Hi, I'd like you to start on a robotic lawn mower for us. We sell online only, and I'm planning on 30,000 a year, to people with lawns of up to about 1,500 m² who want to forget about mowing. Each one travels by parcel van, so the packed mower has to survive a 1 m drop. Customers must be able to change blades and battery with ordinary hand tools. When one comes back scratched, we want to renew its outside without breaking any watertight seal.

It should cut 220 mm wide, with the height set by hand from 25 mm or less to 50 mm or more, and climb 20 degrees. It runs on a 20 V battery for 3 hours, at 30 W on average. Keep it under 10 kg and within 600 x 450 x 230 mm. People will hose it down, so IPX5. It should notice things ahead, feel a touch from any side, and go home when it rains. It has to pass IEC 60335-2-107. In practice that means an obvious stop control on top, blades at rest within 2 seconds of a stop or a lift, and feet and fingers kept away from them.

It works with the boundary wire and dock that we already sell. The mower drives in nose first over a flat tongue, 80 mm wide, 8 mm thick and 60 mm long, with its top face 78 mm above the ground. On top are two contact strips, 40 mm between centres, that give 21 V and up to 3.5 A. We have our own assembly line and test bay, and regular suppliers for sheet metal, machining, castings, extrusions, plastics, rubber, foam, wire goods, forgings, motors, batteries and circuit boards.

The designer's answer:

## What the lawn and the parcel van ask for

I take the full 10 kg for every load.

- **Climb:** 10 × 9.81 × sin 20° = 34 N, plus about 9 N of rolling drag in grass (a tenth of the weight), makes 43 N.
- **One caster:** the mower set down hard on one corner, 150 N upward and 50 N sideways.
- **One drive wheel:** three times the mower's weight, 294 N, off a kerb.
- **Energy:** five lithium cells in series give 18 V nominal and 21 V full. Two rows of 2.5 Ah would make 90 Wh, which lasts 3.0 h only while the pack is new. Two rows of 3.5 Ah make 2 × 3.5 × 18 = 126 Wh, and 126 / 30 = 4.2 h.

## A dry chassis inside a loose shell

Everything electrical that can be dry sits in one sealed tub and lid. A separate shell floats over it on four rubber posts. It is the bumper and takes the scratches, and it can be renewed while the tub stays shut.

| Choice | Taken | Alternative | Why the alternative loses |
|---|---|---|---|
| Drive | two rear wheels, two front casters | four driven wheels | two more 0.75 kg gearmotors take an estimated 8.7 kg to 10.2 kg |
| Touch | whole shell moves 5 mm | front bumper bar | misses the flanks and the tail, which swings 148 mm behind the axle |
| Cutter | three swinging 3 g blades | rigid steel bar, 220 × 40 × 2 mm | at 2300 rpm the bar carries 16 J into a foot, one blade 0.75 J |
| Cutting height | cutter moves in the chassis | chassis moves on its wheels | the charging contacts would leave the 78 mm tongue |
| Height screw | wide thread round the motor | spindle above the motor | 40 mm of free spindle lifts the deck from 162 to over 180 mm |

At 0.32 m/s the mower carries ½ × 10 × 0.32² = 0.5 J. Three rubber sleeves end the shell's travel. A magnet under the shell stands over a three-axis sensor, so one sensor tells the direction of a touch. Two ultrasonic pods look ahead, and two pins on the tail feel rain.

## Climbing on two wheels

Each wheel needs 43 N × 0.092 m / 2 = 2.0 N·m. A 42 mm brushless gearmotor at 100:1 gives 3 N·m rated and 5 N·m peak at 33 rpm.

The gearmotor carries no wheel load. A 12 mm shaft runs in two 6901 bearings, and a cross pin in a slot takes only torque. The bearing centres are 9.5 mm apart and the wheel's middle is 15.5 mm outboard. So 294 N puts 294 × 25 / 9.5 = 774 N on the outer bearing, about half its static rating. The shaft sees 294 × 15.5 / 170 = 27 MPa. The wheel's hub takes the torque on two flats: about 54 MPa at their edges under 5 N·m. Hence glass-filled nylon.

Nose up at 20°, nearly all the weight is on the drive wheels, and the climb needs a grip of about 43 / 92 = 0.5. The tread has two staggered rows of 24 lugs, 6.5 mm high.

## Blades that give way, and a one-turn height dial

The pivots lie on an 84 mm radius and the blades reach 26 mm further, which makes 220 mm. A 57 mm motor drives the disc directly with 0.18 N·m, so there is no belt to seal or tension.

The motor stands in a cup. Round it, from the inside, come the drum (34 mm radius), its thread (40 mm), the half nut and the cup's wall (48.4 mm). The thread's lead is 45 mm, so 320° of dial gives 40 mm in nine steps. So steep a thread may run back. The carriage, about 1.1 kg, turns it with 11 N × 0.045 m / 2π = 0.08 N·m, and the sprung ball holds 0.22 N·m.

At the lowest step the cup's three ribs stand on ledges of the guide. The mower ships in that position, so a drop on its wheels doesn't load the thread.

## Keeping the hose out

- The lid's 4 mm silicone gasket is squeezed to 3 mm by 14 screws.
- The battery has a bay of its own, open below and closed by a cover on a foam gasket.
- A rubber bellows closes the gap round the moving cup. It displaces about half a litre, which two membrane vents in the lid let through.
- Lip seals and O-rings close the wheel drives.
- The stop button works magnetic switches through the closed lid.

## Stopping the blades

The stop button moves 4 mm against 6 to 10 N. Either of its two switches drops a latch that brakes all three motors, and only the start key sets it again. When the mower is lifted, the casters drop 8 mm and take magnets away from switches. Both together brake the cutter in hardware, and so does a tilt sensor on the main board beyond 30°, well clear of a 20° slope. The springs push with only 2 N, so that they don't lift the nose on a climb.

## What each piece is made of

At 30,000 a year, moulds pay for nearly every shaped piece.

| Pieces | Material | Process and what it asks |
|---|---|---|
| Skirt, hood, surround, pods, rear insert, lid, dial and cap, scale plate, stop button, wheel trims | ASA, for sun | injection moulding; slides for wheel arches, nose slot and vents |
| Tub, guide, shield, battery cover | PP-GF30 | injection moulding; ribs and draft |
| Motor cup, half nut, disc, wheels, front beam, caster forks | PA6-GF30 | injection moulding; the beam's bush bores are reamed |
| Height screw; caster wheels; wheel covers | acetal; PA6; PP | injection moulding |
| Lens, light housing; window, keypad | PC; PC, PET | injection moulding; die cutting |
| Tyres | TPU | moulded over the wheels |
| Bellows, posts; lid gasket, sonar sleeves | EPDM; silicone | rubber moulding |
| Battery gasket and pad; gap pad | foam; silicone | die cutting |
| Drive housings | aluminium A380 | die casting, then bored for the bearings |
| Wheel shafts; hub | stainless 303; aluminium 6061 | turning |
| Blades | stainless 420 | stamping, hardening, grinding |
| Blade screws, caster stems and axles | stainless 304 | cold heading |
| Contacts; heat sink | phosphor bronze; aluminium 5052 | stamping |
| Springs | stainless 304 | coiling |
| Circuit boards | FR4 | etching and reflow soldering |

Motors, battery, bearings, seals, magnets, connectors and standard screws are bought.

## Leads that are hard to swap

The signal plugs have 5, 8, 9 or 10 ways, so none fits a socket that would harm it. Of these, only the two wheel motors share a pin-out; swapped, they drive the mower backward, as the motors are mounted in mirror image, so the test bay must check them. The cutter's eight cores climb the cup's wall side by side and loop for 40 mm of travel. The shell's loom ends in one M12 plug under the tail.

## Building it, and opening it again

1. Fit the tail switch and socket, then the front beam with its casters and contacts.
2. Fit the cutter unit from above and the drives from the sides.
3. Fit the boards, gasket and lid, then the dial, battery and cover.
4. Set the assembled shell on its posts, then add wheels, shield and disc.

Blades come off with three hex-socket screws, and the battery with four screws from below. For the shell, pull four bushes, undo four screws and unplug one lead; the front posts are reached through windows in the shield's guards.

## Check against the brief

- **220 mm cut:** met, 2 × (84 + 26) mm.
- **Height 25 to 50 mm:** met, 20 to 60 mm.
- **Size:** met, about 530 × 405 × 207 mm of 600 × 450 × 230 mm.
- **Under 10 kg:** estimated 8.7 kg; to be weighed.
- **20 degrees:** torque met, 2.0 of 3 N·m. Grip on wet grass is to be tested. The caster switches may let go at about 23° in grass, a thin margin: the centre of mass has to be measured, and weight moved forward if it lies too far back.
- **20 V, 3 h at 30 W:** met, 4.2 h new and 0.8 × 4.2 = 3.4 h at 80% capacity; the average draw is to be tested. But above 100 Wh the parcel falls under the full dangerous-goods rules, and a carrier that takes it has to be found.
- **1,500 m²:** 0.22 m × 0.32 m/s is about 250 m² an hour before overlap, so it takes several charges; to be tested.
- **IPX5 and 1 m drop:** to be tested; the packing has yet to be designed.
- **IEC 60335-2-107 and the 2 s stop:** missed for a lift by the rear grip or the shell's tail, which leaves the casters down. The tilt sensor must ignore a 20° descent, and at its 30° the tail is already 0.41 × sin 30° = 0.21 m up. So each of these two places needs a switch that brakes the cutter at the first pull; how the pull reaches it, and how its lead enters the sealed tub, has to be worked out. A lift by one flank drops one caster, which only the controller times: its delay and the braking must together stay within 2 s. The rest is to be tested, with one weak spot. At the lowest step the blades run 22 mm below the tub's side guards, and the 22 + 20 = 42 mm under those leave room for toes. So the shield carries a second pair, which comes down out of the first with the blades, by 22 + 3 = 25 mm, as the heads of the blade screws hang 3 mm lower still. That leaves 17 mm. A finger still passes under them, and also through the 42 − 29.5 = 12.5 mm that open between the two pairs, down to the windows, 10 mm from the blades' path. The usual test finger is 80 mm long, so it can reach the blades: missed. The lower pair's walls must rise by over 12.5 mm to close the gap, and a guard against a finger from below has to be worked out. From the 45 mm step up there are 42 mm again, and distance has to protect feet: 40 mm from the guards to the blades. This is to be tested, and so are the guards' drag in the grass and their way over roots, as a push of 0.22 × 2π / 0.045 + 11 = 42 N from below turns the dial.
- **Obstacles, touch, rain:** provided; thresholds to be tested.
- **Wire and dock:** two coils sense the wire, to be tested. The contacts are 40 mm apart and press on the tongue by 1.7 mm on level ground. That isn't shown to be enough: casters that sink change it, and casters 1.7 × 266 / 342 = 1.3 mm too high lose the contact. The leaves need more travel, worked out from the tolerances and from what the wheels stand on in your dock, which I have to ask.
- **Home repairs:** met with a 3 mm hex key and a cross-head screwdriver. Each set of blades needs new screws, as their locking patches wear out. The battery's screws cut their threads in plastic and stand only a few changes; how many is to be tested, or the bosses need brass inserts.
- **New outside with the seals shut:** met for the shell: the tub stays shut, and only the loom's M12 plug is undone, which seals again when it is screwed in. Missed for the control deck in its window, which belongs to the lid and stays, scratches and all. It needs a cover plate that comes off outside the seals, with a clear film over the keypad, and a stop button that unscrews from above; their fit, also round the dial, has to be worked out.
- **30,000 a year:** the processes chosen suit it; mould cavities, cycle times and assembly time have to be worked out.

I have yet to put the two lift switches, the closer guards, the longer contact travel and the renewable deck into the model that follows. All four hold up its release.

design.py (build123d, millimetres) builds the pieces and their assembly, and ends with product, the parts list, where each made piece names the folder of its shop programs. Its other words: bodies: what moves as one, the first standing still; joins: how the copies of a body hold; joints: a tree, each at 0 in the pose drawn; holds_by: the pair that keeps a setting, or hand, or load; lifted: off the floor for this move; flexible: thin and springy; stops: copies that meet at the end of a range; couples: gears, screws, belts and cables; followers: pushed along until they touch; rolls: how it runs on the floor; springs: their two ends; cables: drawn only; order: each copy with the way it comes from, and how far; show: about six seconds of the product at work; along: threaded on before the wire is fixed; flexes: a piece that bends as the hinge; in_place: wound, tied or threaded where it sits; yearly: how many are made in a year; spec: the ratings, loads, sizes and flows of such a product; drives: what moves each axis; tools: tool points with their payload. Part 1 of 4:

FILE: design.py
"""Robotic lawn mower with a floating shell, two ultrasonic pods and a 220 mm cut. The nose points to -x; the origin is on the ground under the rear axle."""
import functools
import math
from bisect import bisect
from itertools import accumulate

from build123d import *


# ---- Shell
# The shell's right half, station by station from the nose (0) to the tail (17); the left half is its mirror image.
# Body: its foot (x, y, z); the shoulder's inset, height and size; the crown of the flank above it.
BODY = [(-379, 0, 53, 8, 114, 22, 2), (-376, 46, 53, 8, 112, 20, 2), (-369, 87, 54, 7, 110, 17, 2),
        (-353, 125, 56, 5, 112, 16, 4), (-324, 160, 57, 4, 115, 15, 5), (-281, 183, 58, 3, 119, 15, 6),
        (-235, 190, 60, 4, 123, 16, 7), (-192, 187, 66, 5, 128, 18, 7), (-160, 181, 84, 8, 137, 20, 6),
        (-138, 170, 116, 13, 155, 16, 4), (-116, 158, 146, 18, 171, 12, 2), (-82, 147, 173, 22, 187, 10, 1),
        (-30, 141, 194, 24, 200, 10, 1), (30, 136, 198, 24, 203, 10, 1), (80, 124, 194, 24, 202, 10, 1),
        (114, 94, 183, 22, 198, 12, 1), (128, 50, 178, 22, 197, 14, 1), (131, 0, 178, 22, 197, 14, 1)]
# Where the hood meets the surround (x, y, z); the line has a corner at station 2.
EDGE = [(-310, 0, 147), (-306, 42, 148), (-296, 81, 152), (-281, 90, 165), (-260, 94, 171), (-235, 98, 175),
        (-208, 103, 179), (-182, 106, 183), (-158, 106, 186), (-137, 100, 189), (-114, 88, 191), (-84, 79, 193),
        (-32, 77, 197), (16, 75, 201), (41, 70, 202), (54, 55, 204), (58, 29, 205), (59, 0, 205)]
# Skirt: its hem (x, y, z) and the crease that runs up over the wheel (x, y, z).
FLARE = [(-382, 0, 35, -381, 0, 46), (-379, 47, 35, -378, 47, 46), (-373, 88, 35, -372, 88, 48),
         (-357, 127, 36, -356, 126, 50), (-327, 164, 36, -326, 163, 51), (-284, 190, 37, -283, 188, 52),
         (-235, 198, 37, -235, 196, 52), (-188, 201, 38, -188, 198, 57), (-148, 202, 38, -148, 196, 73),
         (-112, 202, 39, -121, 189, 108), (-82, 202, 39, -99, 183, 146), (-52, 202, 40, -66, 177, 181),
         (-10, 202, 40, -14, 174, 201), (45, 198, 45, 42, 171, 197), (102, 178, 62, 92, 158, 175),
         (137, 122, 82, 129, 114, 156), (146, 60, 88, 141, 58, 156), (148, 0, 88, 143, 0, 157)]
# Seam of hood and skirt: station, run up the body from its foot, and how far the skirt's lip goes on behind the hood.
SEAM = [(0, 74, 6), (0.6, 72, 6), (1, 67, 6), (1.3, 58, 6), (1.55, 48, 6), (1.8, 41, 6), (2.2, 40, 6), (3.5, 46, 6), (4.6, 53, 6),
        (5, 54, 7), (5.45, 46, 17), (5.85, 35, 29), (6.15, 32, 32), (6.5, 31, 32), (7.4, 26, 33), (7.8, 25, 30), (8.15, 30, 19),
        (8.6, 32, 7), (9.5, 27, 6), (10.2, 19, 6), (11, 13, 6), (12, 11, 6), (13, 11, 6), (14, 17, 6), (15, 28, 6), (15.6, 36, 6), (17, 39, 6)]
# Surround: its brow (x, y), the top of its bevel (x, y) and the edge of its window (x, y, z).
TRIM = [(-301, 0, -247, 0, -221, 0, 168), (-298, 40, -247, 22, -221, 16, 168), (-289, 74, -245, 43, -220, 31, 168),
        (-276, 86, -241, 56, -217, 42, 168), (-258, 91, -233, 66, -211, 52, 169), (-234, 96, -220, 73, -202, 58, 169),
        (-207, 101, -200, 78, -190, 61, 170), (-182, 104, -178, 82, -173, 62, 171), (-158, 104, -157, 84, -155, 63, 172),
        (-137, 98, -137, 81, -135, 63, 174), (-114, 86, -114, 74, -112, 62, 176), (-84, 77, -84, 69, -84, 60, 179),
        (-32, 75, -32, 67, -32, 57, 184), (15, 73, 14, 64, 10, 53, 188), (40, 68, 35, 61, 26, 50, 189),
        (52, 54, 45, 49, 34, 40, 190), (56, 28, 49, 26, 37, 22, 190), (57, 0, 50, 0, 38, 0, 190)]
WALL, TAB, GAP, LIP, LEDGE = 3.4, 3, 0.2, 2, 3.5
TAB_W, DEEPEST_PILOT = 9.8, 32.5  # the screw tabs of skirt and hood, and the holes in their bosses
CORNER, TAIL = 2, len(BODY) - 1
CREASE, CREASE_H = (1.9, CORNER, 2.8), 1.2  # the step from the surround's corner to the nose: stations of its foot, its top and the end of its slope
ARCH = [(-86, 25), (-91, 44), (-98, 76), (-98, 108), (-84, 143), (-56, 173), (-15, 191), (31, 191), (70, 176), (101, 153)]
ARCH_Y = 136
GATE_PAD = (-112, 202.3, 40)  # a land on the right hem for the gate
NOSE_SLOT = [(-57, 54), (57, 54), (49, 84), (0, 88), (-49, 84)]
VENTS = [[(-259, 115), (-243, 105), (-218, 103), (-226, 118)], [(-221, 118), (-212, 103), (-192, 104), (-194, 120)],
         [(-189, 121), (-187, 104), (-170, 110), (-161, 130)]]
POD_X, POD_Y, POD_TURN, SONAR_Z, POD_WALL = -283, 134, 15, 152, 2
# Pod: along it, inner side, outer side, top.
POD = [(-6, -20, 17, 167), (14, -21, 19, 169), (33, -21, 20, 168), (46, -20, 18, 162), (53, -18, 16, 153), (56, -16, 14, 144)]
POD_EARS = [(63, -2, 143), (34, -27, 143)]
SCOOP = [(-348, 98), (-276, 121), (-290, 160), (-348, 160)]
RIB_FIELD = [(-293, 0), (-291, 40), (-283, 68), (-262, 83), (-232, 89), (-205, 88), (-207, 82), (-226, 76), (-243, 67), (-251, 45), (-252, 0)]
RIB_PITCH, RIB_ANGLE, NAME_X, NAME_SIZE = 4.5, 42, -271, (15, 94)
LENS_Z, LENS_SIZE, LENS_FRAME = 159, (138, 8), (2, 0.8)
INSERT = [(94, -55), (121, -53), (125, 0), (121, 53), (94, 55)]
INSERT_X, INSERT_SEAT, INSERT_SCREW_Y, RAIN_Y = 110, 184, 38, 7
HOOD_SCREWS, SURROUND_SCREWS = (2.6, 4.75, 10.9, 14.3), (4.2, 8, 11.6, 14.3)  # stations
LIGHT_X, LIGHT_Z, LIGHT_SIZE, LIGHT_SCREW_Y = -285, 156, (16, 72), 43
TRAY_Z, TRAY_TOP, TRAY_WALL, POTTING_Z = 152, 162, 1.6, 152.5  # the clear housing in which the light board is potted
CLIP_T, CLIP_REACH, SHELL_LEAD_D = 1, 7, 3.4  # the clips that hold the shell's lead
BUMP_X, BUMP_Z = -266, 134  # the collision magnet
FRONT_POST, REAR_POST, POST_H = (-190, 139), (115, 54), 24.5
FLOAT, BUFFER, FRONT_BUFFER, TAIL_BUFFER = 5, (16, 10, 8), (-315.2, 143.5), (128.3, 0)  # three rubber sleeves end the shell's travel

# ---- Chassis
TUB = [(-296, -84), (-262, -118), (98, -118), (98, 118), (-262, 118), (-296, 84)]
TUB_R, TUB_WALL, INNER_WALL, FLANGE = 22, 4.3, 3.8, 7
FLOOR_RIBS, CROSS_RIBS, GRIP = (38, 62, 98), (-24, 14), (100, 128, 48)  # ribs under the gearmotors, and the carrying grip
WING, WING_Z, WING_WALL, WING_RIBS = (-223, -101, 316), 42, 2.6, (-204, -164, -124)  # the blade guards beside the cutter
REAR_GUARD = (-37, -33.6, 216)  # and the one behind it
SWITCH_AT, SWITCH_D, BULKHEAD_AT, BULKHEAD_D = (-78, 90), 20, (78, 90), 16  # the main switch and the shell's socket in the tail wall (y, z)
RIM_Z, HIGH_FLOOR, LOW_FLOOR, STEP_X = 125, 92, 58, -39
LID_SCREWS = [(-306.5, 33), (-295.5, 99.5), (-245, 128.5), (-140, 128.5), (-55, 128.5), (55, 128.5), (108.5, 30)]
LID_T, TIER_Z, LID_RIB = 3.5, 143, (2.4, 7)  # the rib runs round inside the gasket
TIER = [(-249, -71), (-212, -107), (90, -107), (90, 107), (-212, 107), (-249, 71)]
DECK = [(-240, 162), (-114, 162), (-92, 168), (-30, 179), (70, 179)]
DECK_PLAN, DECK_Z, STOP_DECK = (-234, 66, 168), DECK[0][1], DECK[-1][1]
KEYPAD_X, KEYPAD_SIZE, WINDOW_X, WINDOW_SIZE, KEY_X, KEY_YS = -62, (52, 76), -73, (17, 62), -49, (-24, -8, 8, 24)
KEY_D = 13  # the film spans this hole over each key
BATTERY_X, BATTERY_SIZE, BATTERY_Z, BATTERY_SCREWS = 60, (40, 96, 70), 61, [(43, 58), (77, 58)]  # ten 18650 cells
BAY_SOCKET, BAY_SOCKET_SIZE, BAY_TOP = (48, -30), (8, 20, 12), BATTERY_Z + BATTERY_SIZE[2]  # the pack plugs in as it is pushed home
BAY_LEADS = [(-4, 2.2), (4, 3)]  # plus, and minus with the thermistor's core (y, diameter)
CHARGE_LEAD, TWIN_PITCH, VENT, VENT_D = (-265, 0), 3, (68, 88), 16
PCB = 1.6
MAIN_BOARD, MAIN_Z, MAIN_SCREWS = (-78, 33, 172), 120, [(-70, 78), (28, 78)]
# Notched under the antenna, the buzzer and the sockets along both ends of the board
HEAT_SINK = [(-79, -87), (37, -87), (37, -62), (17, -62), (17, 62), (37, 62), (37, 87), (-79, 87), (-79, 69.5), (-58, 69.5), (-58, -69.5), (-79, -69.5)]
SINK_Z, SINK_T, GAP_PAD_T, BOARD_PEG, PIN_WINDOW = 115.1, 3, 2, 7, 7
FRONT_BOARD = [(-289, -82), (-265, -106), (-252, -106), (-252, 106), (-265, 106), (-289, 82)]
FRONT_Z, FRONT_SCREWS = 113, [(-272, 62)]
KEY_BOARD, KEY_Z, KEY_SCREWS = (-84, 24, 66), 159.8, [(-59, 16), (-20, 24)]

# ---- Drive wheels; their pieces are drawn about the wheel's middle, with z outward
WHEEL_R, WHEEL_Y, WHEEL_TURN, TREAD_R, RIM_R, TREAD_W, LUGS, SPOKES = 92, 174, 75, 85.5, 79, 44, 24, 5
SPOKE = [(16.2, -11.8), (24, -6), (73, -2.6), (73, 2.6), (24, 6)]
WEDGE = [(30, 13.5), (60, 11.5), (60, 17), (31, 28), (26, 20)]
COVER_R = 77
TRIM_SCREW_R, TRIM_FLOOR = 50, 8
SHAFT_D, SHAFT_FLATS, HUB_Z, CROSS_PIN_Z = 12, 10, (-4, 9), -37
MOTOR_FACE, BEARING_ZS, BEARING_W, HOUSING_END, GEARMOTOR_PCD = -48, (-28, -18.5), 6, -6, 35
HOUSING_SCREWS = [(x, y) for x in (-30, 30) for y in (-18, 18)]

# ---- Cutter and height adjustment, drawn at the highest step
CUTTER_X, CUT_D, CUT_Z, LIFT, DIAL_STEPS, DIAL_STEP = -157, 220, 60, 40, 9, 40
DIAL_RANGE = (DIAL_STEPS - 1) * DIAL_STEP
LEAD = LIFT * 360 / DIAL_RANGE
BLADE, BLADE_EYE, BLADE_BEVEL, BLADE_LAND = (35, 18, 0.7), 9, 20, 0.1
PIVOT_R = CUT_D / 2 - BLADE[0] + BLADE_EYE
HUB_FACE, HUB_D, HUB_TOP, HUB_SCREW_R, HUB_SET_Z = 68, 40, 77.5, 14.5, 74.8
CUP_Z, CUP_TOP, CUP_R, CUP_RIBS, MOTOR_SCREW_R, SHIELD_SCREW_R = 78.5, 148, 48.4, (50, 180, 310), 20, 34
RIB_HEAD_W, RIB_HEAD_Z = 8, CUP_TOP - 1.5  # each of the cup's ribs ends in a head, which stands on a ledge of the guide at the lowest step
DRUM_R, RAMP_R, RAMP_T, NUT_Z, STEM_D, STEM_TOP = 34, 40, 3.6, 138, 10.6, 175
GUIDE_Z, GUIDE_SCREW_R, WELL_R = 105.5, 89, 75
CORE_D, CHANNEL_R = 1.7, 44  # the cutter lead's eight cores climb side by side behind two hooked ribs
SCALE_PLATE, SCALE_R, SCALE_Z, DIAL_R, DIAL_TOP, DIAL_RIBS = (-48, 42, 86), 40, 166, 28, 185, 40
DETENT_R, DETENT_Z, DETENT_FLOOR = 18, 170, 154

# ---- Stop button
STOP_FOOT, STOP_Z, STOP_TOP, STOP_WALL = (-29, 22, 68), 183, 206, 2.4
STOP_HEAD = [(-20, -21), (19, -27), (19, 27), (-20, 21)]
STOP_HEEL, STOP_GROOVE_W, STOP_GROOVE_PITCH, STOP_GROOVE_ENDS = (23, 38), 2.8, 5.5, (0, 0, 0, 0, -23, -26.5)
STOP_STEM_Y, STOP_STEM_Z, STOP_GUIDE_Z, STOP_PLUG_Z = 17, 175, 194, 164.3
STOP_WELL_D, STOP_WELL_Z, STOP_MAGNET, STOP_MAGNET_Z = 13.6, 163.8, (6, 5), 170.2
STOP_SENSOR_X, STOP_SENSOR_Z = 8, STOP_MAGNET_Z  # two Hall switches face the well, level with the magnet's lower end

# ---- Casters and charging contacts
CASTER, CASTER_R, TRAIL, CASTER_DROP = (-282, 116), 34, 16, 8
TOWER_Z, FORK_TOP, FORK_W, CASTER_STEM_D = (84, 106), 81, 36, 8
BEAM = [(-326, 34), (-298, 64), (-298, 131), (-273, 131), (-246, 96), (-252, 30)]
BEAM_Z, BEAM_SCREWS, CONTACT = 88.5, [(-283, 40), (-264, 88)], (-311, 20)
CONTACT_T, CONTACT_W, CONTACT_R, CONTACT_HEEL, CONTACT_LEGS, CONTACT_BENDS = 0.5, 12, 2, 7, (20, 19, 8), (35, 70)
COMB_X, COMB_YS, COMB_Z = -276.5, (10, 30, 50), 36  # the finger guard between the casters

# ---- Keyed connectors: pitch, width beyond the pins, depth, the socket's height, and the height with its plug
XH, VH, SEALED = (2.5, 4.9, 5.8, 7, 9.8), (3.96, 3.9, 8.5, 9.4, 16.5), (2, 6, 7, 10, 14)
# Their places on the boards (x, y, turn)
BATTERY_PLUG, CHARGE_PLUG, CUTTER_PLUG = (23, -30, 90), (-68, -64, 90), (-68, 50, 90)
SIGNAL_PLUGS = {"left wheel": (0, -34, 0), "right wheel": (0, 34, 0), "front": (-70, -39.5, 90), "key": (-24, 10, 0), "shell": (-46, 79, 0)}
WAYS = {"left wheel": 8, "right wheel": 8, "front": 10, "key": 9, "shell": 5}  # each pin-out has its own count, so that no lead fits a socket that would harm it
FRONT_PLUG, KEY_PLUG, LIGHT_PLUG, SONAR_PLUGS = (-260, -31.5, 90), (16, 0, 90), (LIGHT_X + 3, 0, 90), [(LIGHT_X + 3, y, 90) for y in (-25, 25)]
MOTOR_LEAD_Y = 8  # the wheel motors' leads rise through the main board

UP = Vector(0, 0, 1)
SIDES = (-1, 1)
DRAFT = math.tan(math.radians(0.6))
SHUT_OFF = math.tan(math.radians(4))  # the lean of an edge along which the halves of a mould shut
ROOT_R, GATE_SINK = 0.8, 0.6  # the radius at the root of a rib or boss, and the room that a gate's vestige gets


# ---- Sketches and features that many pieces share

def mitre(a, b):
    return (a + b) / (1 + a.dot(b))


def outline(points, radius, grow=0.0, z=0.0, on=Plane.XY):
    """A polygon (anticlockwise) with rounded corners, grown outward."""
    points, arcs, corners = [Vector(*p, z) for p in points], [], []
    for a, b, c in zip(points[-1:] + points[:-1], points, points[1:] + points[:1]):
        n, m = (b - a).cross(UP).normalized(), (c - b).cross(UP).normalized()
        r = math.copysign(radius, n.cross(m).Z)
        corners.append(on.from_local_coords(b + mitre(n, m) * grow))
        arcs.append([on.from_local_coords(b - mitre(n, m) * r + way * (r + grow)) for way in (n, (n + m).normalized(), m)])
    if not radius:
        return Wire.make_polygon(corners)
    return Wire([edge for arc, after in zip(arcs, arcs[1:] + arcs[:1]) for edge in (Edge.make_three_point_arc(*arc), Edge.make_line(arc[2], after[0]))])


def block(points, radius, z0, z1, grow=0.0, draft=1.0, on=Plane.XY):
    """The outline at z0, drawn to z1 and narrowing on the way."""
    less = abs(z1 - z0) * math.tan(math.radians(draft))
    ends = [outline(points, radius, grow, z0, on), outline(points, radius, grow - less, z1, on)]
    if radius:
        return Solid.make_loft(ends, ruled=True)
    walls = [Face(Wire.make_polygon([a @ 0, a @ 1, b @ 1, b @ 0])) for a, b in zip(*(end.edges() for end in ends))]
    return Solid(Shell([*walls, *(Face(end) for end in ends)])).fix()


def oblong(x0, x1, width, y=0.0):
    return [(x0, y - width / 2), (x1, y - width / 2), (x1, y + width / 2), (x0, y + width / 2)]


def both(points):
    """Each place, and its mirror image on the other side."""
    return [(p[0], side * p[1], *p[2:]) for p in points for side in SIDES]


def half(*points):
    """A section (radius, z) to revolve about Z; a third size rounds that corner."""
    face = Face(Wire.make_polygon([(r, 0, z) for r, z, *_ in points]))
    for r, z, radius in (point for point in points if point[2:]):
        face = face.fillet_2d(radius, face.vertices().sort_by_distance((r, 0, z))[:1])
    return face


def inside_corners(part, where=lambda point: True):
    """The edges along which two faces meet in a sharp inside corner, and whose middles lie where asked."""
    sides, corners = {}, []
    for face in part.faces():
        for edge in face.edges():
            sides.setdefault(edge, []).append((face, edge))
    for (face, edge), (other, _) in (pair for pair in sides.values() if len(pair) == 2):
        if where(at := edge @ 0.5) and face.normal_at(at).cross(other.normal_at(at)).dot(edge % 0.5) < -0.5:
            corners.append(edge)
    return corners


def on_level(*heights):
    return lambda point: any(abs(point.Z - z) < 0.01 for z in heights)


def radius_of(point, centre=(0, 0)):
    """How far a point lies from an upright axis, or from its twin on the other side."""
    return math.hypot(point.X - centre[0], abs(point.Y) - centre[1])


def domed(solid, radius, end=-1):
    """The solid with its top edge rounded, or with its bottom edge."""
    return solid.fillet(radius, solid.faces().sort_by(Axis.Z)[end].edges())


def peg(d, z0, z1, at=(0, 0), draft=0.6):
    """A round boss or core pin that is d across at z0 and narrows toward z1."""
    h = abs(z1 - z0)
    plane = Plane((at[0], at[1], z0), x_dir=(1, 0, 0), z_dir=(0, 0, z1 - z0))
    return Solid.make_cone(d / 2, d / 2 - h * math.tan(math.radians(draft)), h, plane) if draft else Solid.make_cylinder(d / 2, h, plane)


def rod(d, z0, z1, at=(0, 0)):
    return peg(d, z0, z1, at, 0)


def gusset(start, *levels):
    """A radial rib from that radius; each level is its reach, thickness and height."""
    return Solid.make_loft([outline(oblong(start, reach, thickness), 0, 0, z) for reach, thickness, z in levels], ruled=True)


def pilot(screw, z0, z1, at=(0, 0)):
    """The cored hole for a thread-forming screw, with its lead-in at z0."""
    way, r = math.copysign(1, z1 - z0), 0.4 * screw
    section = half((0, z0), (r + 0.4, z0), (r, z0 + way * 0.6), (r - abs(z1 - z0) * DRAFT * 0.9, z1), (0, z1))
    return Solid.revolve(section, 360, Axis.Z).moved(Location((at[0], at[1], 0)))


def around(radius, count, start=0.0, at=(0, 0)):
    turns = [math.radians(start + 360 * k / count) for k in range(count)]
    return [(at[0] + radius * math.cos(t), at[1] + radius * math.sin(t)) for t in turns]


def mirrored(shapes):
    return [*shapes, *(shape.mirror(Plane.XZ) for shape in shapes)]


def under(plane, size=400):
    """All that lies behind a plane, near its origin."""
    return Solid.make_box(size, size, size, Plane(plane.from_local_coords((-size / 2, -size / 2, -size)), plane.x_dir, plane.z_dir))


SIDE_VIEW = Plane((0, 0, 0), x_dir=(1, 0, 0), z_dir=(0, -1, 0))
END_VIEW = Plane((0, 0, 0), x_dir=(0, 1, 0), z_dir=(1, 0, 0))


# ---- The shell's skin

def between(rows, u, across, corner=None):
    """The row at station u, on smooth curves through the given ones. across: the columns that change sign in the other half."""
    other = lambda row: [-v if k in across else v for k, v in enumerate(row)]
    if u < 0 or u > TAIL:
        return other(between(rows, -u if u < 0 else 2 * TAIL - u, across, corner))
    rows, i = [other(rows[1]), *rows, other(rows[-2])], min(int(u), TAIL - 1)
    t, out = u - i, []
    for a, b, c, d in zip(*rows[i:i + 4]):
        p, q = (c - a) / 2, (d - b) / 2
        p, q = (2 * (c - b) - q if i == corner else p), (2 * (c - b) - p if i + 1 == corner else q)
        out.append(b + t * p + t * t * (3 * (c - b) - 2 * p - q) + t ** 3 * (2 * (b - c) + p + q))
    return out


@functools.cache
def profile(u):
    """The body's line from its foot to the surround at station u: a function of the run along it, and its length."""
    x, y, z, inset, height, size, crown = between(BODY, u, (1,))
    ex, ey, ez = between(EDGE, u, (1,), CORNER)
    reach = math.hypot(ex - x, ey - y)
    foot, knee, top = complex(0, z), complex(inset, height), complex(reach, ez)
    up, over = (knee - foot) / abs(knee - foot), (top - knee) / abs(top - knee)
    flank = (knee + top) / 2 + over * crown * 1j
    line = [foot, knee - up * size, knee, knee + (flank - knee) / abs(flank - knee) * size, flank, top]
    line = [2 * foot - line[1], *line[1:-1], 2 * top - flank]
    for _ in range(6):
        line = [p for a, b in zip(line, line[1:]) for p in (0.75 * a + 0.25 * b, 0.25 * a + 0.75 * b)]
    runs = [0, *accumulate(abs(b - a) for a, b in zip(line, line[1:]))]
    spare = abs(line[0] - foot)

    def at(run):
        k = min(max(bisect(runs, run + spare), 1), len(line) - 1)
        p = line[k - 1] + (line[k] - line[k - 1]) * (run + spare - runs[k - 1]) / (runs[k] - runs[k - 1])
        return x + (ex - x) * p.real / reach, y + (ey - y) * p.real / reach, p.imag
    return at, runs[-1] - spare - abs(line[-1] - top)


def normal(along, upward):
    return upward.cross(along).normalized()


def facing(u, run):
    at = lambda du, ds: Vector(profile(u + du)[0](run + ds))
    return normal(at(0.06, 0) - at(-0.06, 0), at(0, 1.5) - at(0, -1.5))


def spot(u, run, depth=0):
    """The point of the body at a station and a run, so deep under its face."""
    point = Vector(profile(u)[0](run))
    return point - facing(u, run) * depth if depth else point


def strip(u, start, end, depth, count):
    return [spot(u, start + (end - start) * k / (count - 1), depth) for k in range(count)]


def seam(u):
    """The seam's run and the lip's length at station u."""
    u = min(abs(u), 2 * TAIL - abs(u))
    i = min(bisect([row[0] for row in SEAM], u), len(SEAM) - 1)
    slope = lambda k, c: (SEAM[k + 1][c] - SEAM[k - 1][c]) / (SEAM[k + 1][0] - SEAM[k - 1][0]) if 0 < k < len(SEAM) - 1 else 0
    h = SEAM[i][0] - SEAM[i - 1][0]
    t = (u - SEAM[i - 1][0]) / h
    return [(1 + 2 * t) * (1 - t) ** 2 * SEAM[i - 1][c] + t * (1 - t) ** 2 * h * slope(i - 1, c)
            + t * t * (3 - 2 * t) * SEAM[i][c] + t * t * (t - 1) * h * slope(i, c) for c in (1, 2)]


def inward(u):
    way = spot(u, profile(u)[1]) - spot(u, 0)
    return Vector(way.X, way.Y).normalized()


def edge_at(u):
    """The surround's edge at station u, and the level step inward that gains 1 mm on it."""
    return Vector(*between(EDGE, u, (1,), CORNER)), inward(u) * (1 + 0.45 * math.exp(-((abs(u) - 2.8) / 1.4) ** 2) * min(abs(u), 1) ** 2)


def chain(*runs):
    """A closed wire through runs of points: a run of more than two is a spline, and straight lines link the runs."""
    edges = []
    for run, after in zip(runs, runs[1:] + runs[:1]):
        if len(run) > 1:
            edges.append(Edge.make_line(*run) if len(run) == 2 else Edge.make_spline(run, parameters=list(range(len(run)))))
        if (after[0] - run[-1]).length > 1e-6:
            edges.append(Edge.make_line(run[-1], after[0]))
    return Wire(edges)


def stations(start, end, step):
    count = round((end - start) / step)
    return [start + (end - start) * k / count for k in range(count + 1)]


SPANS = [stations(0, 2, 0.15), stations(2, 4, 0.2), stations(4, 7, 0.125), stations(7, 11.5, 0.15), stations(11.5, 17, 0.3)]


def ring(section, spans=SPANS):
    """The solid that a section sweeps out on its way round the mower."""
    faces = [face for span in spans for face in Shell.make_loft([section(u) for u in span]).faces()]
    return Solid(Shell(faces + [face.mirror(Plane.XZ) for face in faces]))


def skirt_line(u, depth, short=0):
    """Hem, crease, blend and wall of the skirt, so deep under its face."""
    def corners(v):
        row = between(FLARE, v, (1, 4))
        return Vector(*row[:3]), Vector(*row[3:]), spot(v, 0)
    (hem, crease, foot), ahead, behind = corners(u), corners(u + 0.06), corners(u - 0.06)
    way = [a - b for a, b in zip(ahead, behind)]
    low, side = normal(way[0], crease - hem), normal(way[1], crease - hem)
    outer, inner = normal(way[1], foot - crease), normal(way[2], foot - crease)
    span, top = (foot - crease).length, seam(u)[0] - GAP
    back, rise = 9 * span / (span + 14), 9 * top / (top + 18) * span / (span + 6)
    a, b, c = foot + (crease - foot) * (back / span) - inner * depth, foot - mitre(inner, facing(u, 0)) * depth, spot(u, rise, depth)
    blend = [a * (1 - t) ** 2 + b * 2 * t * (1 - t) + c * t * t for t in (0, 0.25, 0.5, 0.75, 1)]
    return [[hem - low * depth], [crease - mitre(side, outer) * depth], blend, strip(u, rise, top - short, depth, 7)]


def backward(runs):
    return [run[::-1] for run in runs[::-1]]


def rounded(before, corner, after):
    """A blend in place of an inside corner of the shell."""
    a, c = (corner + (end - corner) * min(0.4, WALL / 2 / (end - corner).length) for end in (before, after))
    return [a * (1 - t) ** 2 + corner * 2 * t * (1 - t) + c * t * t for t in (0, 0.25, 0.5, 0.75, 1)]


def skirt_section(u):
    (run, lip), (hem, crease, blend, wall) = seam(u), skirt_line(u, WALL, 4.5)
    return chain(*skirt_line(u, 0), strip(u, run - GAP, run + lip, WALL + GAP, 6),
                 strip(u, run + lip, run - 1.5, WALL + GAP + LIP, 6), *backward([hem, rounded(*hem, *crease, blend[0]), blend, wall]))


def ease(value, start, end):
    t = min(max((value - start) / (end - start), 0), 1)
    return t * t * (3 - 2 * t)


def hood_section(u):
    start, end = seam(u)[0] + GAP, profile(u)[1]
    edge, way = edge_at(u)
    rise = CREASE_H * ease(u, *CREASE[:2]) * ease(u, *CREASE[:0:-1])
    face = [spot(u, start + (end - start) * t, -rise * ease(t, 0.2, 0.5) * ease(t, 1, 0.85)) for t in stations(0, 1, 1 / 18)]
    ledge = [[edge + way * r - UP * z] for r, z in ((0.1, WALL + GAP), (LEDGE, WALL + GAP), (LEDGE + 0.1, WALL + GAP + LIP), (-1.5, WALL + GAP + LIP))]
    return chain(face, *ledge, strip(u, end - 7, start, WALL, 19))


def crown(x):
    """The height of the surround's flat top."""
    front, rear = 168 + 0.145 * (x + 298), 193.5 + 0.077 * (x + 110)
    return front - math.log(1 + math.exp(front - rear))


def surround_line(u):
    """Foot, edge, brow, top of the bevel and window of the surround."""
    bx, by, tx, ty, wx, wy, wz = between(TRIM, u, (1, 3, 5))
    edge, way = edge_at(u)
    brow = Vector(bx, by, crown(bx))
    return [edge + way * 0.3 - UP * WALL, edge + way * 0.4, brow, Vector(tx, ty, crown(tx)), Vector(wx, wy, wz)]


def surround_inside(u, depth):
    foot, edge, brow, top, window = surround_line(u)
    way = edge_at(u)[1]
    bevel = normal(surround_line(u + 0.06)[4] - surround_line(u - 0.06)[4], window - top)
    return [foot + way * depth, brow + (way * 0.85 - UP * 0.95) * depth, top - mitre(UP, bevel) * depth, window - bevel * depth]


def surround_section(u):
    foot, brow, top, window = surround_inside(u, WALL)
    return chain(*([p] for p in surround_line(u)), [window], rounded(window, top, brow), rounded(top, brow, foot), [foot])


@functools.cache
def above(x, y):
    """The point of the body over (x, y), and the way it faces."""
    miss = lambda u, run: math.dist(profile(u)[0](run)[:2], (x, y))
    u, run, step = *min(((u / 2, run) for u in range(2 * TAIL + 1) for run in range(0, 170, 8)), key=lambda p: miss(*p)), 4
    while step > 0.01:
        best = min(((u + i * step / 30, run + k * step) for i in (0, -1, 1) for k in (0, -1, 1)), key=lambda p: miss(*p))
        step, (u, run) = step / 2 if best == (u, run) else step, best
    return spot(u, run), facing(u, run)


def hanging_boss(at, z, screw=2.9):
    """A screw boss from the shell's wall down to z, and its pilot hole."""
    point, way = above(*at)
    d = 2.2 * screw
    boss = peg(d + 2 * DRAFT * (point.Z + 8 - z), point.Z + 8, z, at) & under(Plane(point - way * 1.3, z_dir=way))
    return boss, pilot(screw, z, min(point.Z - (WALL + 0.4 * screw) / way.Z + 0.9, z + DEEPEST_PILOT), at)


def tab(lip, u, reach, drop, back=0.0):
    """A screw tab that goes inward from a lip at station u, drop lower; its plane; and the screw's place."""
    along = lip(u + 0.1) - lip(u - 0.1)
    way, slope = along.cross(UP).normalized(), along.Z / along.cross(UP).length
    plane = Plane(lip(u) - way * back, x_dir=way, z_dir=UP)
    top = lambda rise: [(-0.6, 0.3 + rise), (1.7, 0.3 + rise), (2, -drop)] if drop else [(-0.5, 0)]
    side = lambda rise: [*top(rise), (reach + 4, -drop), (reach + 3.9, -drop - TAB), (-0.3, -drop - TAB)]
    wires = [Wire.make_polygon([plane.from_local_coords((r, s * (TAB_W / 2 + (z + drop) * SHUT_OFF), z)) for r, z in side(5 * s * slope)]) for s in SIDES]
    solid = Solid.make_loft(wires, ruled=True)
    return solid, plane, plane.from_local_coords((reach, 0, -drop))


def hood_tab(u):
    steep = facing(u, seam(u)[0]).Z < 0.5
    return tab(lambda v: spot(v, sum(seam(v)) - (0.8 if steep else 1.4), WALL + GAP + LIP / 2), u, 10 if steep else 8, 0 if steep else 6)


def surround_tab(u):
    return tab(lambda v: edge_at(v)[0] + edge_at(v)[1] * LEDGE - UP * (WALL + GAP + LIP / 2), u, 5.3, 6, 1.4)


def flat(point):
    return round(point.X, 2), round(point.Y, 2)


def arch_opening():
    wires = []
    for y, grow in ((ARCH_Y, -0.6), (260, 1.6)):
        bow = [Vector(x, y, z) + Vector(x, 0, z - 60).normalized() * grow for x, z in ARCH]
        wires.append(chain(bow, [Vector(200, y, 134 + grow)], [Vector(200, y, -20)], [Vector(ARCH[0][0] - grow, y, -20)]))
    return Solid.make_loft(wires, ruled=True)


def nose_opening():
    return block(NOSE_SLOT, 8, -440, -355, 2, 2, END_VIEW)


def vent_openings():
    return [block(vent, 1.5, -240, -y, 0.16 * (240 - y - 9), 9, SIDE_VIEW) for vent, y in zip(VENTS, (178, 176, 169))]


@functools.cache
def skirt_blank():
    tabs = [hood_tab(u) for u in HOOD_SCREWS]
    post, post_hole = hanging_boss(REAR_POST, RIM_Z + POST_H, 3.5)
    at = (INSERT_X, INSERT_SCREW_Y)
    point, way = above(*at)
    socket = peg(11.8, point.Z + 8, INSERT_SEAT - TAB, at, 1) & under(Plane(point - way * 1.3, z_dir=way))
    with BuildPart() as skirt:
        add(ring(skirt_section))
        add([*mirrored([*(solid for solid, _, _ in tabs), post, socket]), block(oblong(-6, 6, 2, -1), 0, 0, 3, draft=0).moved(Location(GATE_PAD))])
        add(mirrored([post_hole, peg(7.6, point.Z + 8, INSERT_SEAT, at, 1), rod(3.2, INSERT_SEAT - 5, INSERT_SEAT + 1, at),
                      *(rod(3.2, seat.Z - 3, seat.Z + 1, flat(seat)) for _, _, seat in tabs)]), mode=Mode.SUBTRACT)
    return skirt.part


def rain_opening():
    return block(oblong(INSERT_X - 5, INSERT_X + 5, 2 * RAIN_Y + 10), 4, 210, 175, 0.3)


def make_skirt():
    with BuildPart() as skirt:
        add(skirt_blank())
        add([*mirrored([arch_opening()]), nose_opening(), rain_opening()], mode=Mode.SUBTRACT)
    return skirt.part


def pod_place(side):
    return Location((POD_X, side * POD_Y, 0), (0, 0, side * POD_TURN))


POD_FLOOR = Plane((0, 0, 130.5), z_dir=(-0.16, 0.12, 1))
POD_FACE = Plane((0, 0, SONAR_Z), x_dir=(0, -1, 0), z_dir=(-1, 0, 0.03))


def pod_body(grow):
    """The pod's outer body, grown by so much; it runs on down through the hood."""
    sections = []
    for k, (x, inner, outer, top) in enumerate(POD):
        corners = [(inner - 2, 100), (outer + 2, 100), (outer - 1, top + 2), (inner + 12, top - 2), (inner, top - 14)]
        sections.append(outline(corners, 10, grow, x + grow * max(k - 2, 0) / 3, END_VIEW))
    return Solid.make_loft(sections) & under(POD_FACE.offset(grow))


def pod_opening():
    return (pod_body(GAP) - under(POD_FLOOR.offset(-6))).moved(pod_place(1))


def pod_ears():
    return [(pod_place(1) * Location(ear)).position for ear in POD_EARS]


def scoop(grow):
    """The hollow that lets the pod see ahead."""
    floor = Plane((-330, 105, 131.5), z_dir=(-0.125, 0.06, 1))
    return block(SCOOP, 4, 175, 120, grow + 5, 7) - under(floor.offset(-grow))


def hood_flank(depth, last=5.1):
    """All that lies so far under the hood's face, round the right pod."""
    lines = [[p - UP * depth for p in strip(u, seam(u)[0] + 16, profile(u)[1] - 9, 0, 11)] for u in stations(2.1, last, 0.5)]
    return Solid.make_loft([chain(line, *([Vector(p.X, p.Y, 100)] for p in (line[-1], line[0]))) for line in lines])


@functools.cache
def hood_blank():
    tabs = [surround_tab(u) for u in SURROUND_SCREWS]
    seats = [*(hood_tab(u)[2] for u in HOOD_SCREWS), *pod_ears()]
    bosses = [*(hanging_boss(flat(seat), seat.Z) for seat in seats), hanging_boss(FRONT_POST, RIM_Z + POST_H, 3.5)]
    with BuildPart() as hood:
        add(ring(hood_section, [stations(0, CREASE[0], 0.15), CREASE[:2], *SPANS[1:]]))
        add(mirrored([scoop(WALL) & hood_flank(1.5), *(solid for solid, _, _ in tabs), *(boss for boss, _ in bosses)]))
        add(mirrored([scoop(0), *(hole for _, hole in bosses), *(rod(3.2, seat.Z - 3, seat.Z + 1, flat(seat)) for _, _, seat in tabs)]), mode=Mode.SUBTRACT)
    return hood.part


def make_hood():
    with BuildPart() as hood:
        add(hood_blank())
        add(mirrored([pod_opening(), *vent_openings()]), mode=Mode.SUBTRACT)
    return hood.part


def lens_opening(grow=0.0, x0=-360, x1=-282):
    slot = block(oblong(-LENS_SIZE[0] / 2, LENS_SIZE[0] / 2, LENS_SIZE[1], LENS_Z), 3.9, x0, x1, grow + (-300 - x0) * DRAFT, 0.6, END_VIEW)
    return slot - block(oblong(LIGHT_X - 5, -270, 2 * LIGHT_SCREW_Y + 12), 0, 140, 180, draft=0)


def lens_frame():
    """The shallow recess round the lens."""
    width, depth = LENS_FRAME
    return lens_opening(width) - brow_band(depth, 30)


def rib_grooves():
    """The diagonal grooves of the surround's front, inside a border and round the field that carries the name."""
    corners = [*((x, -y) for x, y in RIB_FIELD[1:-1]), *RIB_FIELD[::-1]]
    with BuildSketch() as field:
        Polygon(*corners, align=None)
        with Locations((NAME_X, 0)):
            Rectangle(NAME_SIZE[0] + 2, NAME_SIZE[1] + 2, mode=Mode.SUBTRACT)
    with BuildSketch() as grooves:
        with Locations(Location((NAME_X, 0), RIB_ANGLE)):
            with GridLocations(0, RIB_PITCH, 1, 51):
                Rectangle(300, 1.4)
        add(field.sketch, mode=Mode.INTERSECT)
    name = oblong(NAME_X - NAME_SIZE[0] / 2, NAME_X + NAME_SIZE[0] / 2, NAME_SIZE[1])
    faces = [*(face for face in grooves.sketch.faces() if face.area > 4), Face(outline(name, 1.5), [outline(name, 1.5, -1)]),
             Face(outline(corners, 2.5, 2), [outline(corners, 2.5, 1)])]
    slope = Plane((NAME_X, 0, crown(NAME_X) - 0.5), z_dir=(crown(NAME_X) - crown(NAME_X + 1), 0, 1))
    return [Solid.extrude(face.moved(Location((0, 0, 160))), UP * 30) - under(slope) for face in faces]


def surround_gate_flat():
    """A flat on the front of the foot keeps the gate's vestige off the hood"""
    foot = surround_line(0)[0]
    return block(oblong(foot.X - 2, foot.X + GATE_SINK - GAP, 40), 0, foot.Z - 1, foot.Z + 7, draft=-1)


@functools.cache
def surround_blank():
    seats = [surround_tab(u)[2] for u in SURROUND_SCREWS]
    seats = [*((flat(seat), seat.Z) for seat in seats), ((LIGHT_X, LIGHT_SCREW_Y), TRAY_Z + TRAY_WALL)]
    with BuildPart() as surround:
        add(ring(surround_section))
        add([*mirrored([peg(6.3, crown(at[0]) - 1.5, z, at) for at, z in seats]), peg(14, crown(BUMP_X) - 1.6, BUMP_Z, (BUMP_X, 0))])
        add([gusset(5.5, (17, 2.2, crown(BUMP_X + 12 * (not turn)) - 2.2), (6.2, 1.9, LIGHT_Z + 2)).moved(Location((BUMP_X, 0, 0), turn)) for turn in (-90, 0, 90)])
        add([*mirrored([pilot(2.9, z, crown(at[0]) - 2.2, at) for at, z in seats]), peg(9.6, BUMP_Z, crown(BUMP_X) - 3.2, (BUMP_X, 0))], mode=Mode.SUBTRACT)
        add(rod(10.1, BUMP_Z, BUMP_Z + 3, (BUMP_X, 0)), mode=Mode.SUBTRACT)
        add([*rib_grooves(), surround_gate_flat()], mode=Mode.SUBTRACT)
    return surround.part


def make_surround():
    with BuildPart() as surround:
        add(surround_blank())
        add(lens_frame(), mode=Mode.SUBTRACT)
        add(lens_opening(), mode=Mode.SUBTRACT)
    return surround.part


def brow_band(front, back):
    """The front wall of the surround between two depths."""
    def section(u):
        _, edge, brow, _, _ = surround_line(u)
        way = edge_at(u)[1]
        corners = [p + way * depth for p, depth in ((edge, front), (brow, front), (brow, back), (edge, back))]
        return Wire.make_polygon([(p.X, math.copysign(81, u) if abs(u) > 2 else p.Y, p.Z) for p in corners])
    return Solid.make_loft([section(u) for u in (-2.01, *stations(-1.6, 1.6, 0.4), 2.01)])


def make_lens():
    with BuildPart() as lens:
        add(brow_band(0.6, 3.8))
        add(lens_opening(-0.05), mode=Mode.INTERSECT)
        reach = lens.part.bounding_box().max.Y - GATE_SINK
        add(block(oblong(-reach, reach, 20, LENS_Z), 0, -310, LIGHT_X, 0.15, 0.6, END_VIEW), mode=Mode.INTERSECT)  # flats at the ends, for the gate
    return lens.part


LIGHT_PLAN = oblong(LIGHT_X - LIGHT_SIZE[0] / 2, LIGHT_X + LIGHT_SIZE[0] / 2, LIGHT_SIZE[1])


def tray_mouth():
    return block(LIGHT_PLAN, 3, TRAY_Z, LIGHT_Z + PCB, 0.4)


def make_light_housing():
    """A clear tray, open below. The board lies under a ledge with its lamps in the closed room above it."""
    with BuildPart() as tray:
        add(domed(block(LIGHT_PLAN, 3, TRAY_Z, TRAY_TOP, 0.4 + TRAY_WALL), 1.5 * TRAY_WALL))
        add(block(centred((9, 2 * LIGHT_SCREW_Y + 9), LIGHT_X), 4.4, TRAY_Z, TRAY_Z + TRAY_WALL))
        add([tray_mouth(), domed(block(LIGHT_PLAN, 3, LIGHT_Z + PCB, TRAY_TOP - TRAY_WALL, -0.5), TRAY_WALL / 2)], mode=Mode.SUBTRACT)
        add([rod(3.2, TRAY_Z, TRAY_Z + TRAY_WALL, at) for at in both([(LIGHT_X, LIGHT_SCREW_Y)])], mode=Mode.SUBTRACT)
    return tray.part


def make_potting():
    with BuildPart() as resin:
        add(tray_mouth())
        add([make_light_board().moved(lifted(LIGHT_Z)), under(Plane.XY.offset(POTTING_Z), 800)], mode=Mode.SUBTRACT)
        add([block(centred(connector_size(SEALED, ways)[:2]), 0, 0, SEALED[3], draft=0).moved(place) for place, ways in zip(LIGHT_PLACES, (4, 2, 2))], mode=Mode.SUBTRACT)
    return resin.part


def sonar_opening():
    return peg(20.8, -40, 6, (0, SONAR_Z)).moved(END_VIEW.location)


@functools.cache
def pod_blank():
    with BuildPart() as pod:
        add(pod_body(0))
        for x, y, z in POD_EARS:
            add(block(oblong(x - 9, x + 4.6, 9.2, y) if x > 60 else oblong(x - 4.6, x + 4.6, 13.6, y + 2.2), 4.4, 130, z))
        add([pod_body(-POD_WALL), under(POD_FLOOR)], mode=Mode.SUBTRACT)
        for x, y, z in POD_EARS:
            add([rod(3.2, 130, z, (x, y)), peg(6.3, 130, z - TAB, (x, y))], mode=Mode.SUBTRACT)
    return pod.part


def make_right_pod():
    with BuildPart() as pod:
        add(pod_blank())
        add(sonar_opening(), mode=Mode.SUBTRACT)
    return pod.part


def make_left_pod():
    with BuildPart() as pod:
        add(make_right_pod())
        mirror(about=Plane.XZ, mode=Mode.REPLACE)
    return pod.part


def make_sonar_sleeve():
    with BuildPart() as sleeve:
        revolve(half((6.7, 0.8), (12, 0.8), (12.5, 0), (10, 0), (10, -POD_WALL), (10.8, -POD_WALL), (9.6, -5), (9.5, -9.5), (5, -9.5), (5, -8), (6.7, -8)), Axis.Z)
    return sleeve.part


def tail_slab(low, high, reach=50):
    """A plate that lies on the tail of the body."""
    return Solid.make_loft([chain([p + UP * high for p in strip(u, 2, reach, 0, 17)], [p + UP * low for p in strip(u, reach, 2, 0, 17)]) for u in stations(15.2, 18.8, 0.3)])


def make_rear_insert():
    with BuildPart() as insert:
        add(tail_slab(0.15, 2.8))
        add(block(INSERT, 6, 175, 210, 0.1, 1), mode=Mode.INTERSECT)
        for y, z, d in ((INSERT_SCREW_Y, INSERT_SEAT, 6.9), (RAIN_Y, above(INSERT_X, RAIN_Y)[0].Z - 5, 7)):
            point, way = above(INSERT_X, y)
            add(mirrored([peg(d, point.Z + 6, z, (INSERT_X, y), 1) & under(Plane(point + UP * 1.5, z_dir=way))]))
        top = above(INSERT_X, INSERT_SCREW_Y)[0].Z
        add(mirrored([pilot(2.9, INSERT_SEAT, top, (INSERT_X, INSERT_SCREW_Y)), rod(2.95, 180, 210, (INSERT_X, RAIN_Y)), peg(3.5, 188, above(INSERT_X, RAIN_Y)[0].Z - 1.5, (INSERT_X, RAIN_Y), 1)]), mode=Mode.SUBTRACT)
    return insert.part

def make_shell_post():
    with BuildPart() as post:
        revolve(half((4.85, -6), (6.4, -6), (7.6, -3), (6.7, -3), (6.7, 0), (9, 0), (9, 1.6), (6.9, 2.4), (6.5, POST_H + 3), (4.2, POST_H + 3), (3.75, POST_H + 2.4), (3.7, POST_H), (2.5, POST_H),
                     (2.5, POST_H - 3.6), (4.55, POST_H - 3.6)), Axis.Z)
    return post.part


# ---- Chassis

def pad(points, radius, thickness, holes=(), d=3.2):
    """A flat piece with rounded corners and holes: a board, a film or a gasket."""
    with BuildPart() as plate:
        extrude(Face(outline(points, radius)), thickness, dir=UP)
        if holes:
            add([rod(d, -1, thickness + 1, at) for at in holes], mode=Mode.SUBTRACT)
    return plate.part


def tub_body(inset):
    """The tub's outer body, or the room inside it."""
    with BuildPart() as body:
        add(block(TUB, TUB_R, RIM_Z, LOW_FLOOR + inset, -inset))
        fillet(body.edges().group_by(Axis.Z)[0], 5 - inset)
        add(block(oblong(-400, STEP_X, 400), 0, 50, HIGH_FLOOR + inset, inset, 2), mode=Mode.SUBTRACT)
        fillet(inside_corners(body.part), 2 + inset)
    return body.part


def battery_bay(grow):
    return domed(block(centred(BATTERY_SIZE, BATTERY_X), 2, LOW_FLOOR - (grow <= 0), BAY_TOP + grow, 1.5 + grow), 1.5 + grow)


def bay_socket_body(play):
    """The socket in the bay's roof with its flange, which takes the push of the pack."""
    plan = centred(BAY_SOCKET_SIZE)
    return block(plan, 0, 0, BAY_SOCKET_SIZE[2], play, 0) + block(plan, 0, 0, 1.5, 2 + play, 0)


def cutter_well(grow):
    return peg(2 * (WELL_R + 7.5 + grow), HIGH_FLOOR - (grow <= 0), GUIDE_Z - 1.5 - (0 if grow else 3.5), (CUTTER_X, 0), 3)


def wheel_place(side, turn=0):
    return Plane((0, side * WHEEL_Y, WHEEL_R), x_dir=(1, 0, 0), z_dir=(0, side, 0)).location * Location((0, 0, 0), turn)


def ear(at, radius, z0, z1):
    """A lug from the tub's flange out to a screw or a post."""
    sides = [(Vector(a), (Vector(b) - Vector(a)).cross(UP).normalized()) for a, b in zip(TUB, TUB[1:] + TUB[:1])]
    reach, way = max((((Vector(at) - corner).dot(out), out) for corner, out in sides), key=lambda side: side[0])
    return block(oblong(4.6 - reach - radius, radius, 2 * radius), radius - 0.3, z0, z1).moved(Plane(at, x_dir=way, z_dir=UP).location)


def buffer_peg(at, z):
    """A hollow peg that carries a rubber sleeve."""
    _, bore, height = BUFFER
    return peg(bore + 0.4, z, z + height + 1, at) - peg(bore - 4.4, z + height + 1, z, at)


def tail_wall(at, depth=0):
    """The tub's tail wall at (y, z), so deep under its outer face."""
    slope = math.tan(math.radians(1))
    return Plane((TUB[2][0] - (RIM_Z - at[1]) * slope, *at), x_dir=(0, 1, 0), z_dir=(1, 0, -slope)).offset(-depth).location


def tail_openings():
    return [peg(d + 2, TUB[2][0] + 70, TUB[2][0] - 8, at).moved(END_VIEW.location) for at, d in ((SWITCH_AT, SWITCH_D), (BULKHEAD_AT, BULKHEAD_D))]


def wings():
    """Two ribbed boxes, open below, that keep hands from the blades."""
    with BuildPart() as pair:
        add(block(oblong(*WING), 14, RIM_Z, WING_Z, draft=0.55))
        add(block(oblong(*WING), 14, WING_Z, RIM_Z - 3, -WING_WALL - (RIM_Z - WING_Z) * DRAFT * 0.9, 0.55), mode=Mode.SUBTRACT)
        add(block(oblong(-300, 0, 2 * TUB[3][1] - 2), 0, WING_Z, RIM_Z + 1), mode=Mode.SUBTRACT)
        add(mirrored([block(oblong(x - 1.55, x + 1.55, 40, TUB[3][1] + 18.4), 0, RIM_Z - 1.5, WING_Z + 1, draft=0.55) for x in WING_RIBS]))
        fillet(inside_corners(pair.part, lambda point: WING_Z + 2 < point.Z < HIGH_FLOOR), 1.2)
    return pair.part


@functools.cache
def tub_blank():
    guide_screws = around(GUIDE_SCREW_R, 6, 30, (CUTTER_X, 0))
    with BuildPart() as tub:
        add(tub_body(0))
        fillet(tub.edges().sort_by_distance((STEP_X, 0, LOW_FLOOR))[0], 4)
        add([block(TUB, TUB_R, RIM_Z, RIM_Z - 6, FLANGE), wings()])
        fillet(inside_corners(tub.part, lambda point: point.Z > HIGH_FLOOR + 5), 1)
        add([block(oblong(*GRIP), 3, RIM_Z, RIM_Z - 4), block(oblong(GRIP[1] - 4.5, GRIP[1] - 0.5, GRIP[2] - 6), 1.5, RIM_Z - 2, RIM_Z - 22)])
        add([block(oblong(GRIP[1] - 10, TAIL_BUFFER[0] + 6.5, 13), 6, RIM_Z, RIM_Z - 3.5), buffer_peg(TAIL_BUFFER, RIM_Z), block(oblong(*REAR_GUARD), 1, LOW_FLOOR + 1, WING_Z)])
        add([*(peg(8.6, RIM_Z, RIM_Z - 14, at) for at in both(LID_SCREWS)), *(ear(at, 11, RIM_Z, RIM_Z - 3) for at in both([REAR_POST]))])
        fillet(inside_corners(tub.part, on_level(LOW_FLOOR)), 1)
        add(tub_body(TUB_WALL), mode=Mode.SUBTRACT)
        add(block(TUB, TUB_R, RIM_Z - 0.8, RIM_Z + 0.4, -TUB_WALL - 0.2, -45), mode=Mode.SUBTRACT)  # a lead-in for the lid's rib
        add(domed(block(TUB, TUB_R, RIM_Z, RIM_Z - 3, 4.4) - block(TUB, TUB_R, RIM_Z - 3, RIM_Z, 0.05), 0.6, 0), mode=Mode.SUBTRACT)  # the gasket's groove
        add([battery_bay(INNER_WALL), cutter_well(INNER_WALL)])
        fillet(inside_corners(tub.part, lambda point: LOW_FLOOR + 2 < point.Z < HIGH_FLOOR + 5 and abs(point.Y) < TUB[3][1] - TUB_WALL and TUB[0][0] < point.X < TUB[2][0] - 8), 1)
        with Locations((CUTTER_X, 0)), PolarLocations(0, 12, 15):
            add(gusset(WELL_R + 8, (WELL_R + 41.5, 2.8, HIGH_FLOOR + 3), (WELL_R + 14, 2.4, GUIDE_Z - 1.5)))
        add(mirrored([block(oblong(STEP_X + 2, BATTERY_X - 23 if y < 48 else 95, 2.8, y), 0, LOW_FLOOR + 2, LOW_FLOOR + 12, draft=0.6) for y in FLOOR_RIBS]))
        add([block(centred((2.8, 2 * TUB[3][1] - 6), x), 0, LOW_FLOOR + 3.5, LOW_FLOOR + 11.8, draft=0.6) for x in CROSS_RIBS])
        fillet(inside_corners(tub.part, on_level(LOW_FLOOR + TUB_WALL)), 0.6)
        add([peg(8, HIGH_FLOOR + 1, GUIDE_Z, at) for at in guide_screws])
        add([peg(8.4, HIGH_FLOOR + 1, HIGH_FLOOR + 13, at) for at in both(BEAM_SCREWS)])
        add([peg(8.4, LOW_FLOOR + 1, LOW_FLOOR + 13, at) for at in both(BATTERY_SCREWS)])
        add([peg(6.8, HIGH_FLOOR + 1, FRONT_Z, at) for at in both(FRONT_SCREWS)])
        for at in both(MAIN_SCREWS):
            floor = HIGH_FLOOR if at[0] < STEP_X else LOW_FLOOR
            add([peg(11, floor + 1, SINK_Z, at), peg(BOARD_PEG, SINK_Z, MAIN_Z, at)])
            add([peg(6.4, floor, MAIN_Z - 11.5, at), pilot(2.9, MAIN_Z, MAIN_Z - 9, at)], mode=Mode.SUBTRACT)
        for side in SIDES:
            seats = [peg(52, MOTOR_FACE - 10, MOTOR_FACE), *(peg(8.6, MOTOR_FACE - 10, MOTOR_FACE, at) for at in HOUSING_SCREWS)]
            add([seat.moved(wheel_place(side)) for seat in seats])
        add([battery_bay(0), cutter_well(0), peg(2 * WELL_R, GUIDE_Z, HIGH_FLOOR, (CUTTER_X, 0)),
             bay_socket_body(0.1).moved(Location((*BAY_SOCKET, BAY_TOP))), rod(10, HIGH_FLOOR, HIGH_FLOOR + LID_T, CHARGE_LEAD), rod(16, HIGH_FLOOR + LID_T, RIM_Z, CHARGE_LEAD),
             *(pilot(3.5, RIM_Z, RIM_Z - 11.5, at) for at in both(LID_SCREWS)), *(rod(13.2, RIM_Z - 3, RIM_Z, at) for at in both([FRONT_POST, REAR_POST])),
             *(pilot(3.5, GUIDE_Z, GUIDE_Z - 11.2, at) for at in guide_screws), *(pilot(2.9, FRONT_Z, HIGH_FLOOR + 2.5, at) for at in both(FRONT_SCREWS)),
             *(pilot(3.5, HIGH_FLOOR, HIGH_FLOOR + 11, at) for at in both(BEAM_SCREWS)),
             *(pilot(3.5, LOW_FLOOR, LOW_FLOOR + 11, at) for at in both(BATTERY_SCREWS))], mode=Mode.SUBTRACT)
        fillet(inside_corners(tub.part, lambda point: on_level(GUIDE_Z - 5)(point) and radius_of(point, (CUTTER_X, 0)) < WELL_R + 8), 1.5)
    return tub.part


def drive_openings(side):
    holes = [peg(43.4, MOTOR_FACE, MOTOR_FACE - 14), *(pilot(3.5, MOTOR_FACE, MOTOR_FACE - 9.8, at) for at in HOUSING_SCREWS)]
    return [hole.moved(wheel_place(side)) for hole in holes]


def make_tub():
    with BuildPart() as tub:
        add(tub_blank())
        add([*(hole for side in SIDES for hole in drive_openings(side)), *tail_openings()], mode=Mode.SUBTRACT)
    return tub.part


def make_lid_gasket():
    with BuildPart() as gasket:
        extrude(Face(outline(TUB, TUB_R, 3.6), [outline(TUB, TUB_R, 0.9)]), 4, dir=UP)
    return gasket.part


def lid_body(inset):
    """The lid's two tiers, or the room under them."""
    deck = [(DECK[0][0], 100), (DECK[-1][0], 100), *DECK[::-1]]
    tower = block(oblong(*DECK_PLAN), 24, TIER_Z - 4, 190, -inset, 5) & block(deck, 0, -100, 100, -inset, 0, SIDE_VIEW)
    with BuildPart() as tier:
        add(block(TIER, 20, RIM_Z, TIER_Z - inset, -inset, 3))
        fillet(tier.edges().group_by(Axis.Z)[-1], 4 - inset)
        add(tower.fillet(1.5 * LID_T - inset, [edge for face in tower.faces() if abs(face.normal_at().Z) < 0.2 for edge in face.edges() if edge.bounding_box().min.Z > TIER_Z]))
        fillet(inside_corners(tier.part, on_level(TIER_Z - inset)), LID_T / 2 + inset)
    return tier.part


def ramp_plane(x, depth=0):
    """The deck's slope that carries the keypad, with its origin at x."""
    (x0, z0), (x1, z1) = DECK[2:4]
    return Plane((x, 0, z0 + (x - x0) * (z1 - z0) / (x1 - x0)), x_dir=(x1 - x0, 0, z1 - z0), z_dir=(z0 - z1, 0, x1 - x0)).offset(-depth)


def centred(size, x=0.0):
    return oblong(x - size[0] / 2, x + size[0] / 2, size[1])


SCALE_SCREWS, DETENT = both([(CUTTER_X, DETENT_R)]), (CUTTER_X + DETENT_R, 0)


def lid_rib():
    """It stiffens the lid's edge between the screws, and locates the lid in the tub."""
    (width, depth), inset = LID_RIB, TUB_WALL + 0.4
    return block(TUB, TUB_R, RIM_Z + 1, RIM_Z - depth, -inset, 2) - block(TUB, TUB_R, RIM_Z + 1, RIM_Z - depth, -inset - width, -0.6)


def stop_kerb():
    """The frame round the stop button; it is open behind, where the rain runs off."""
    front, back, width = STOP_FOOT
    plan = oblong(front, back + 20, width)
    kerb = block(plan, 3.5, STOP_DECK - 1.5, STOP_Z + 0.5, 5, 20) - block(plan, 3.5, STOP_DECK - 2, STOP_Z + 1, 1, -1)
    return kerb - block(oblong(back, back + 40, 2 * width), 0, STOP_DECK - 2, STOP_Z + 1, draft=-20)
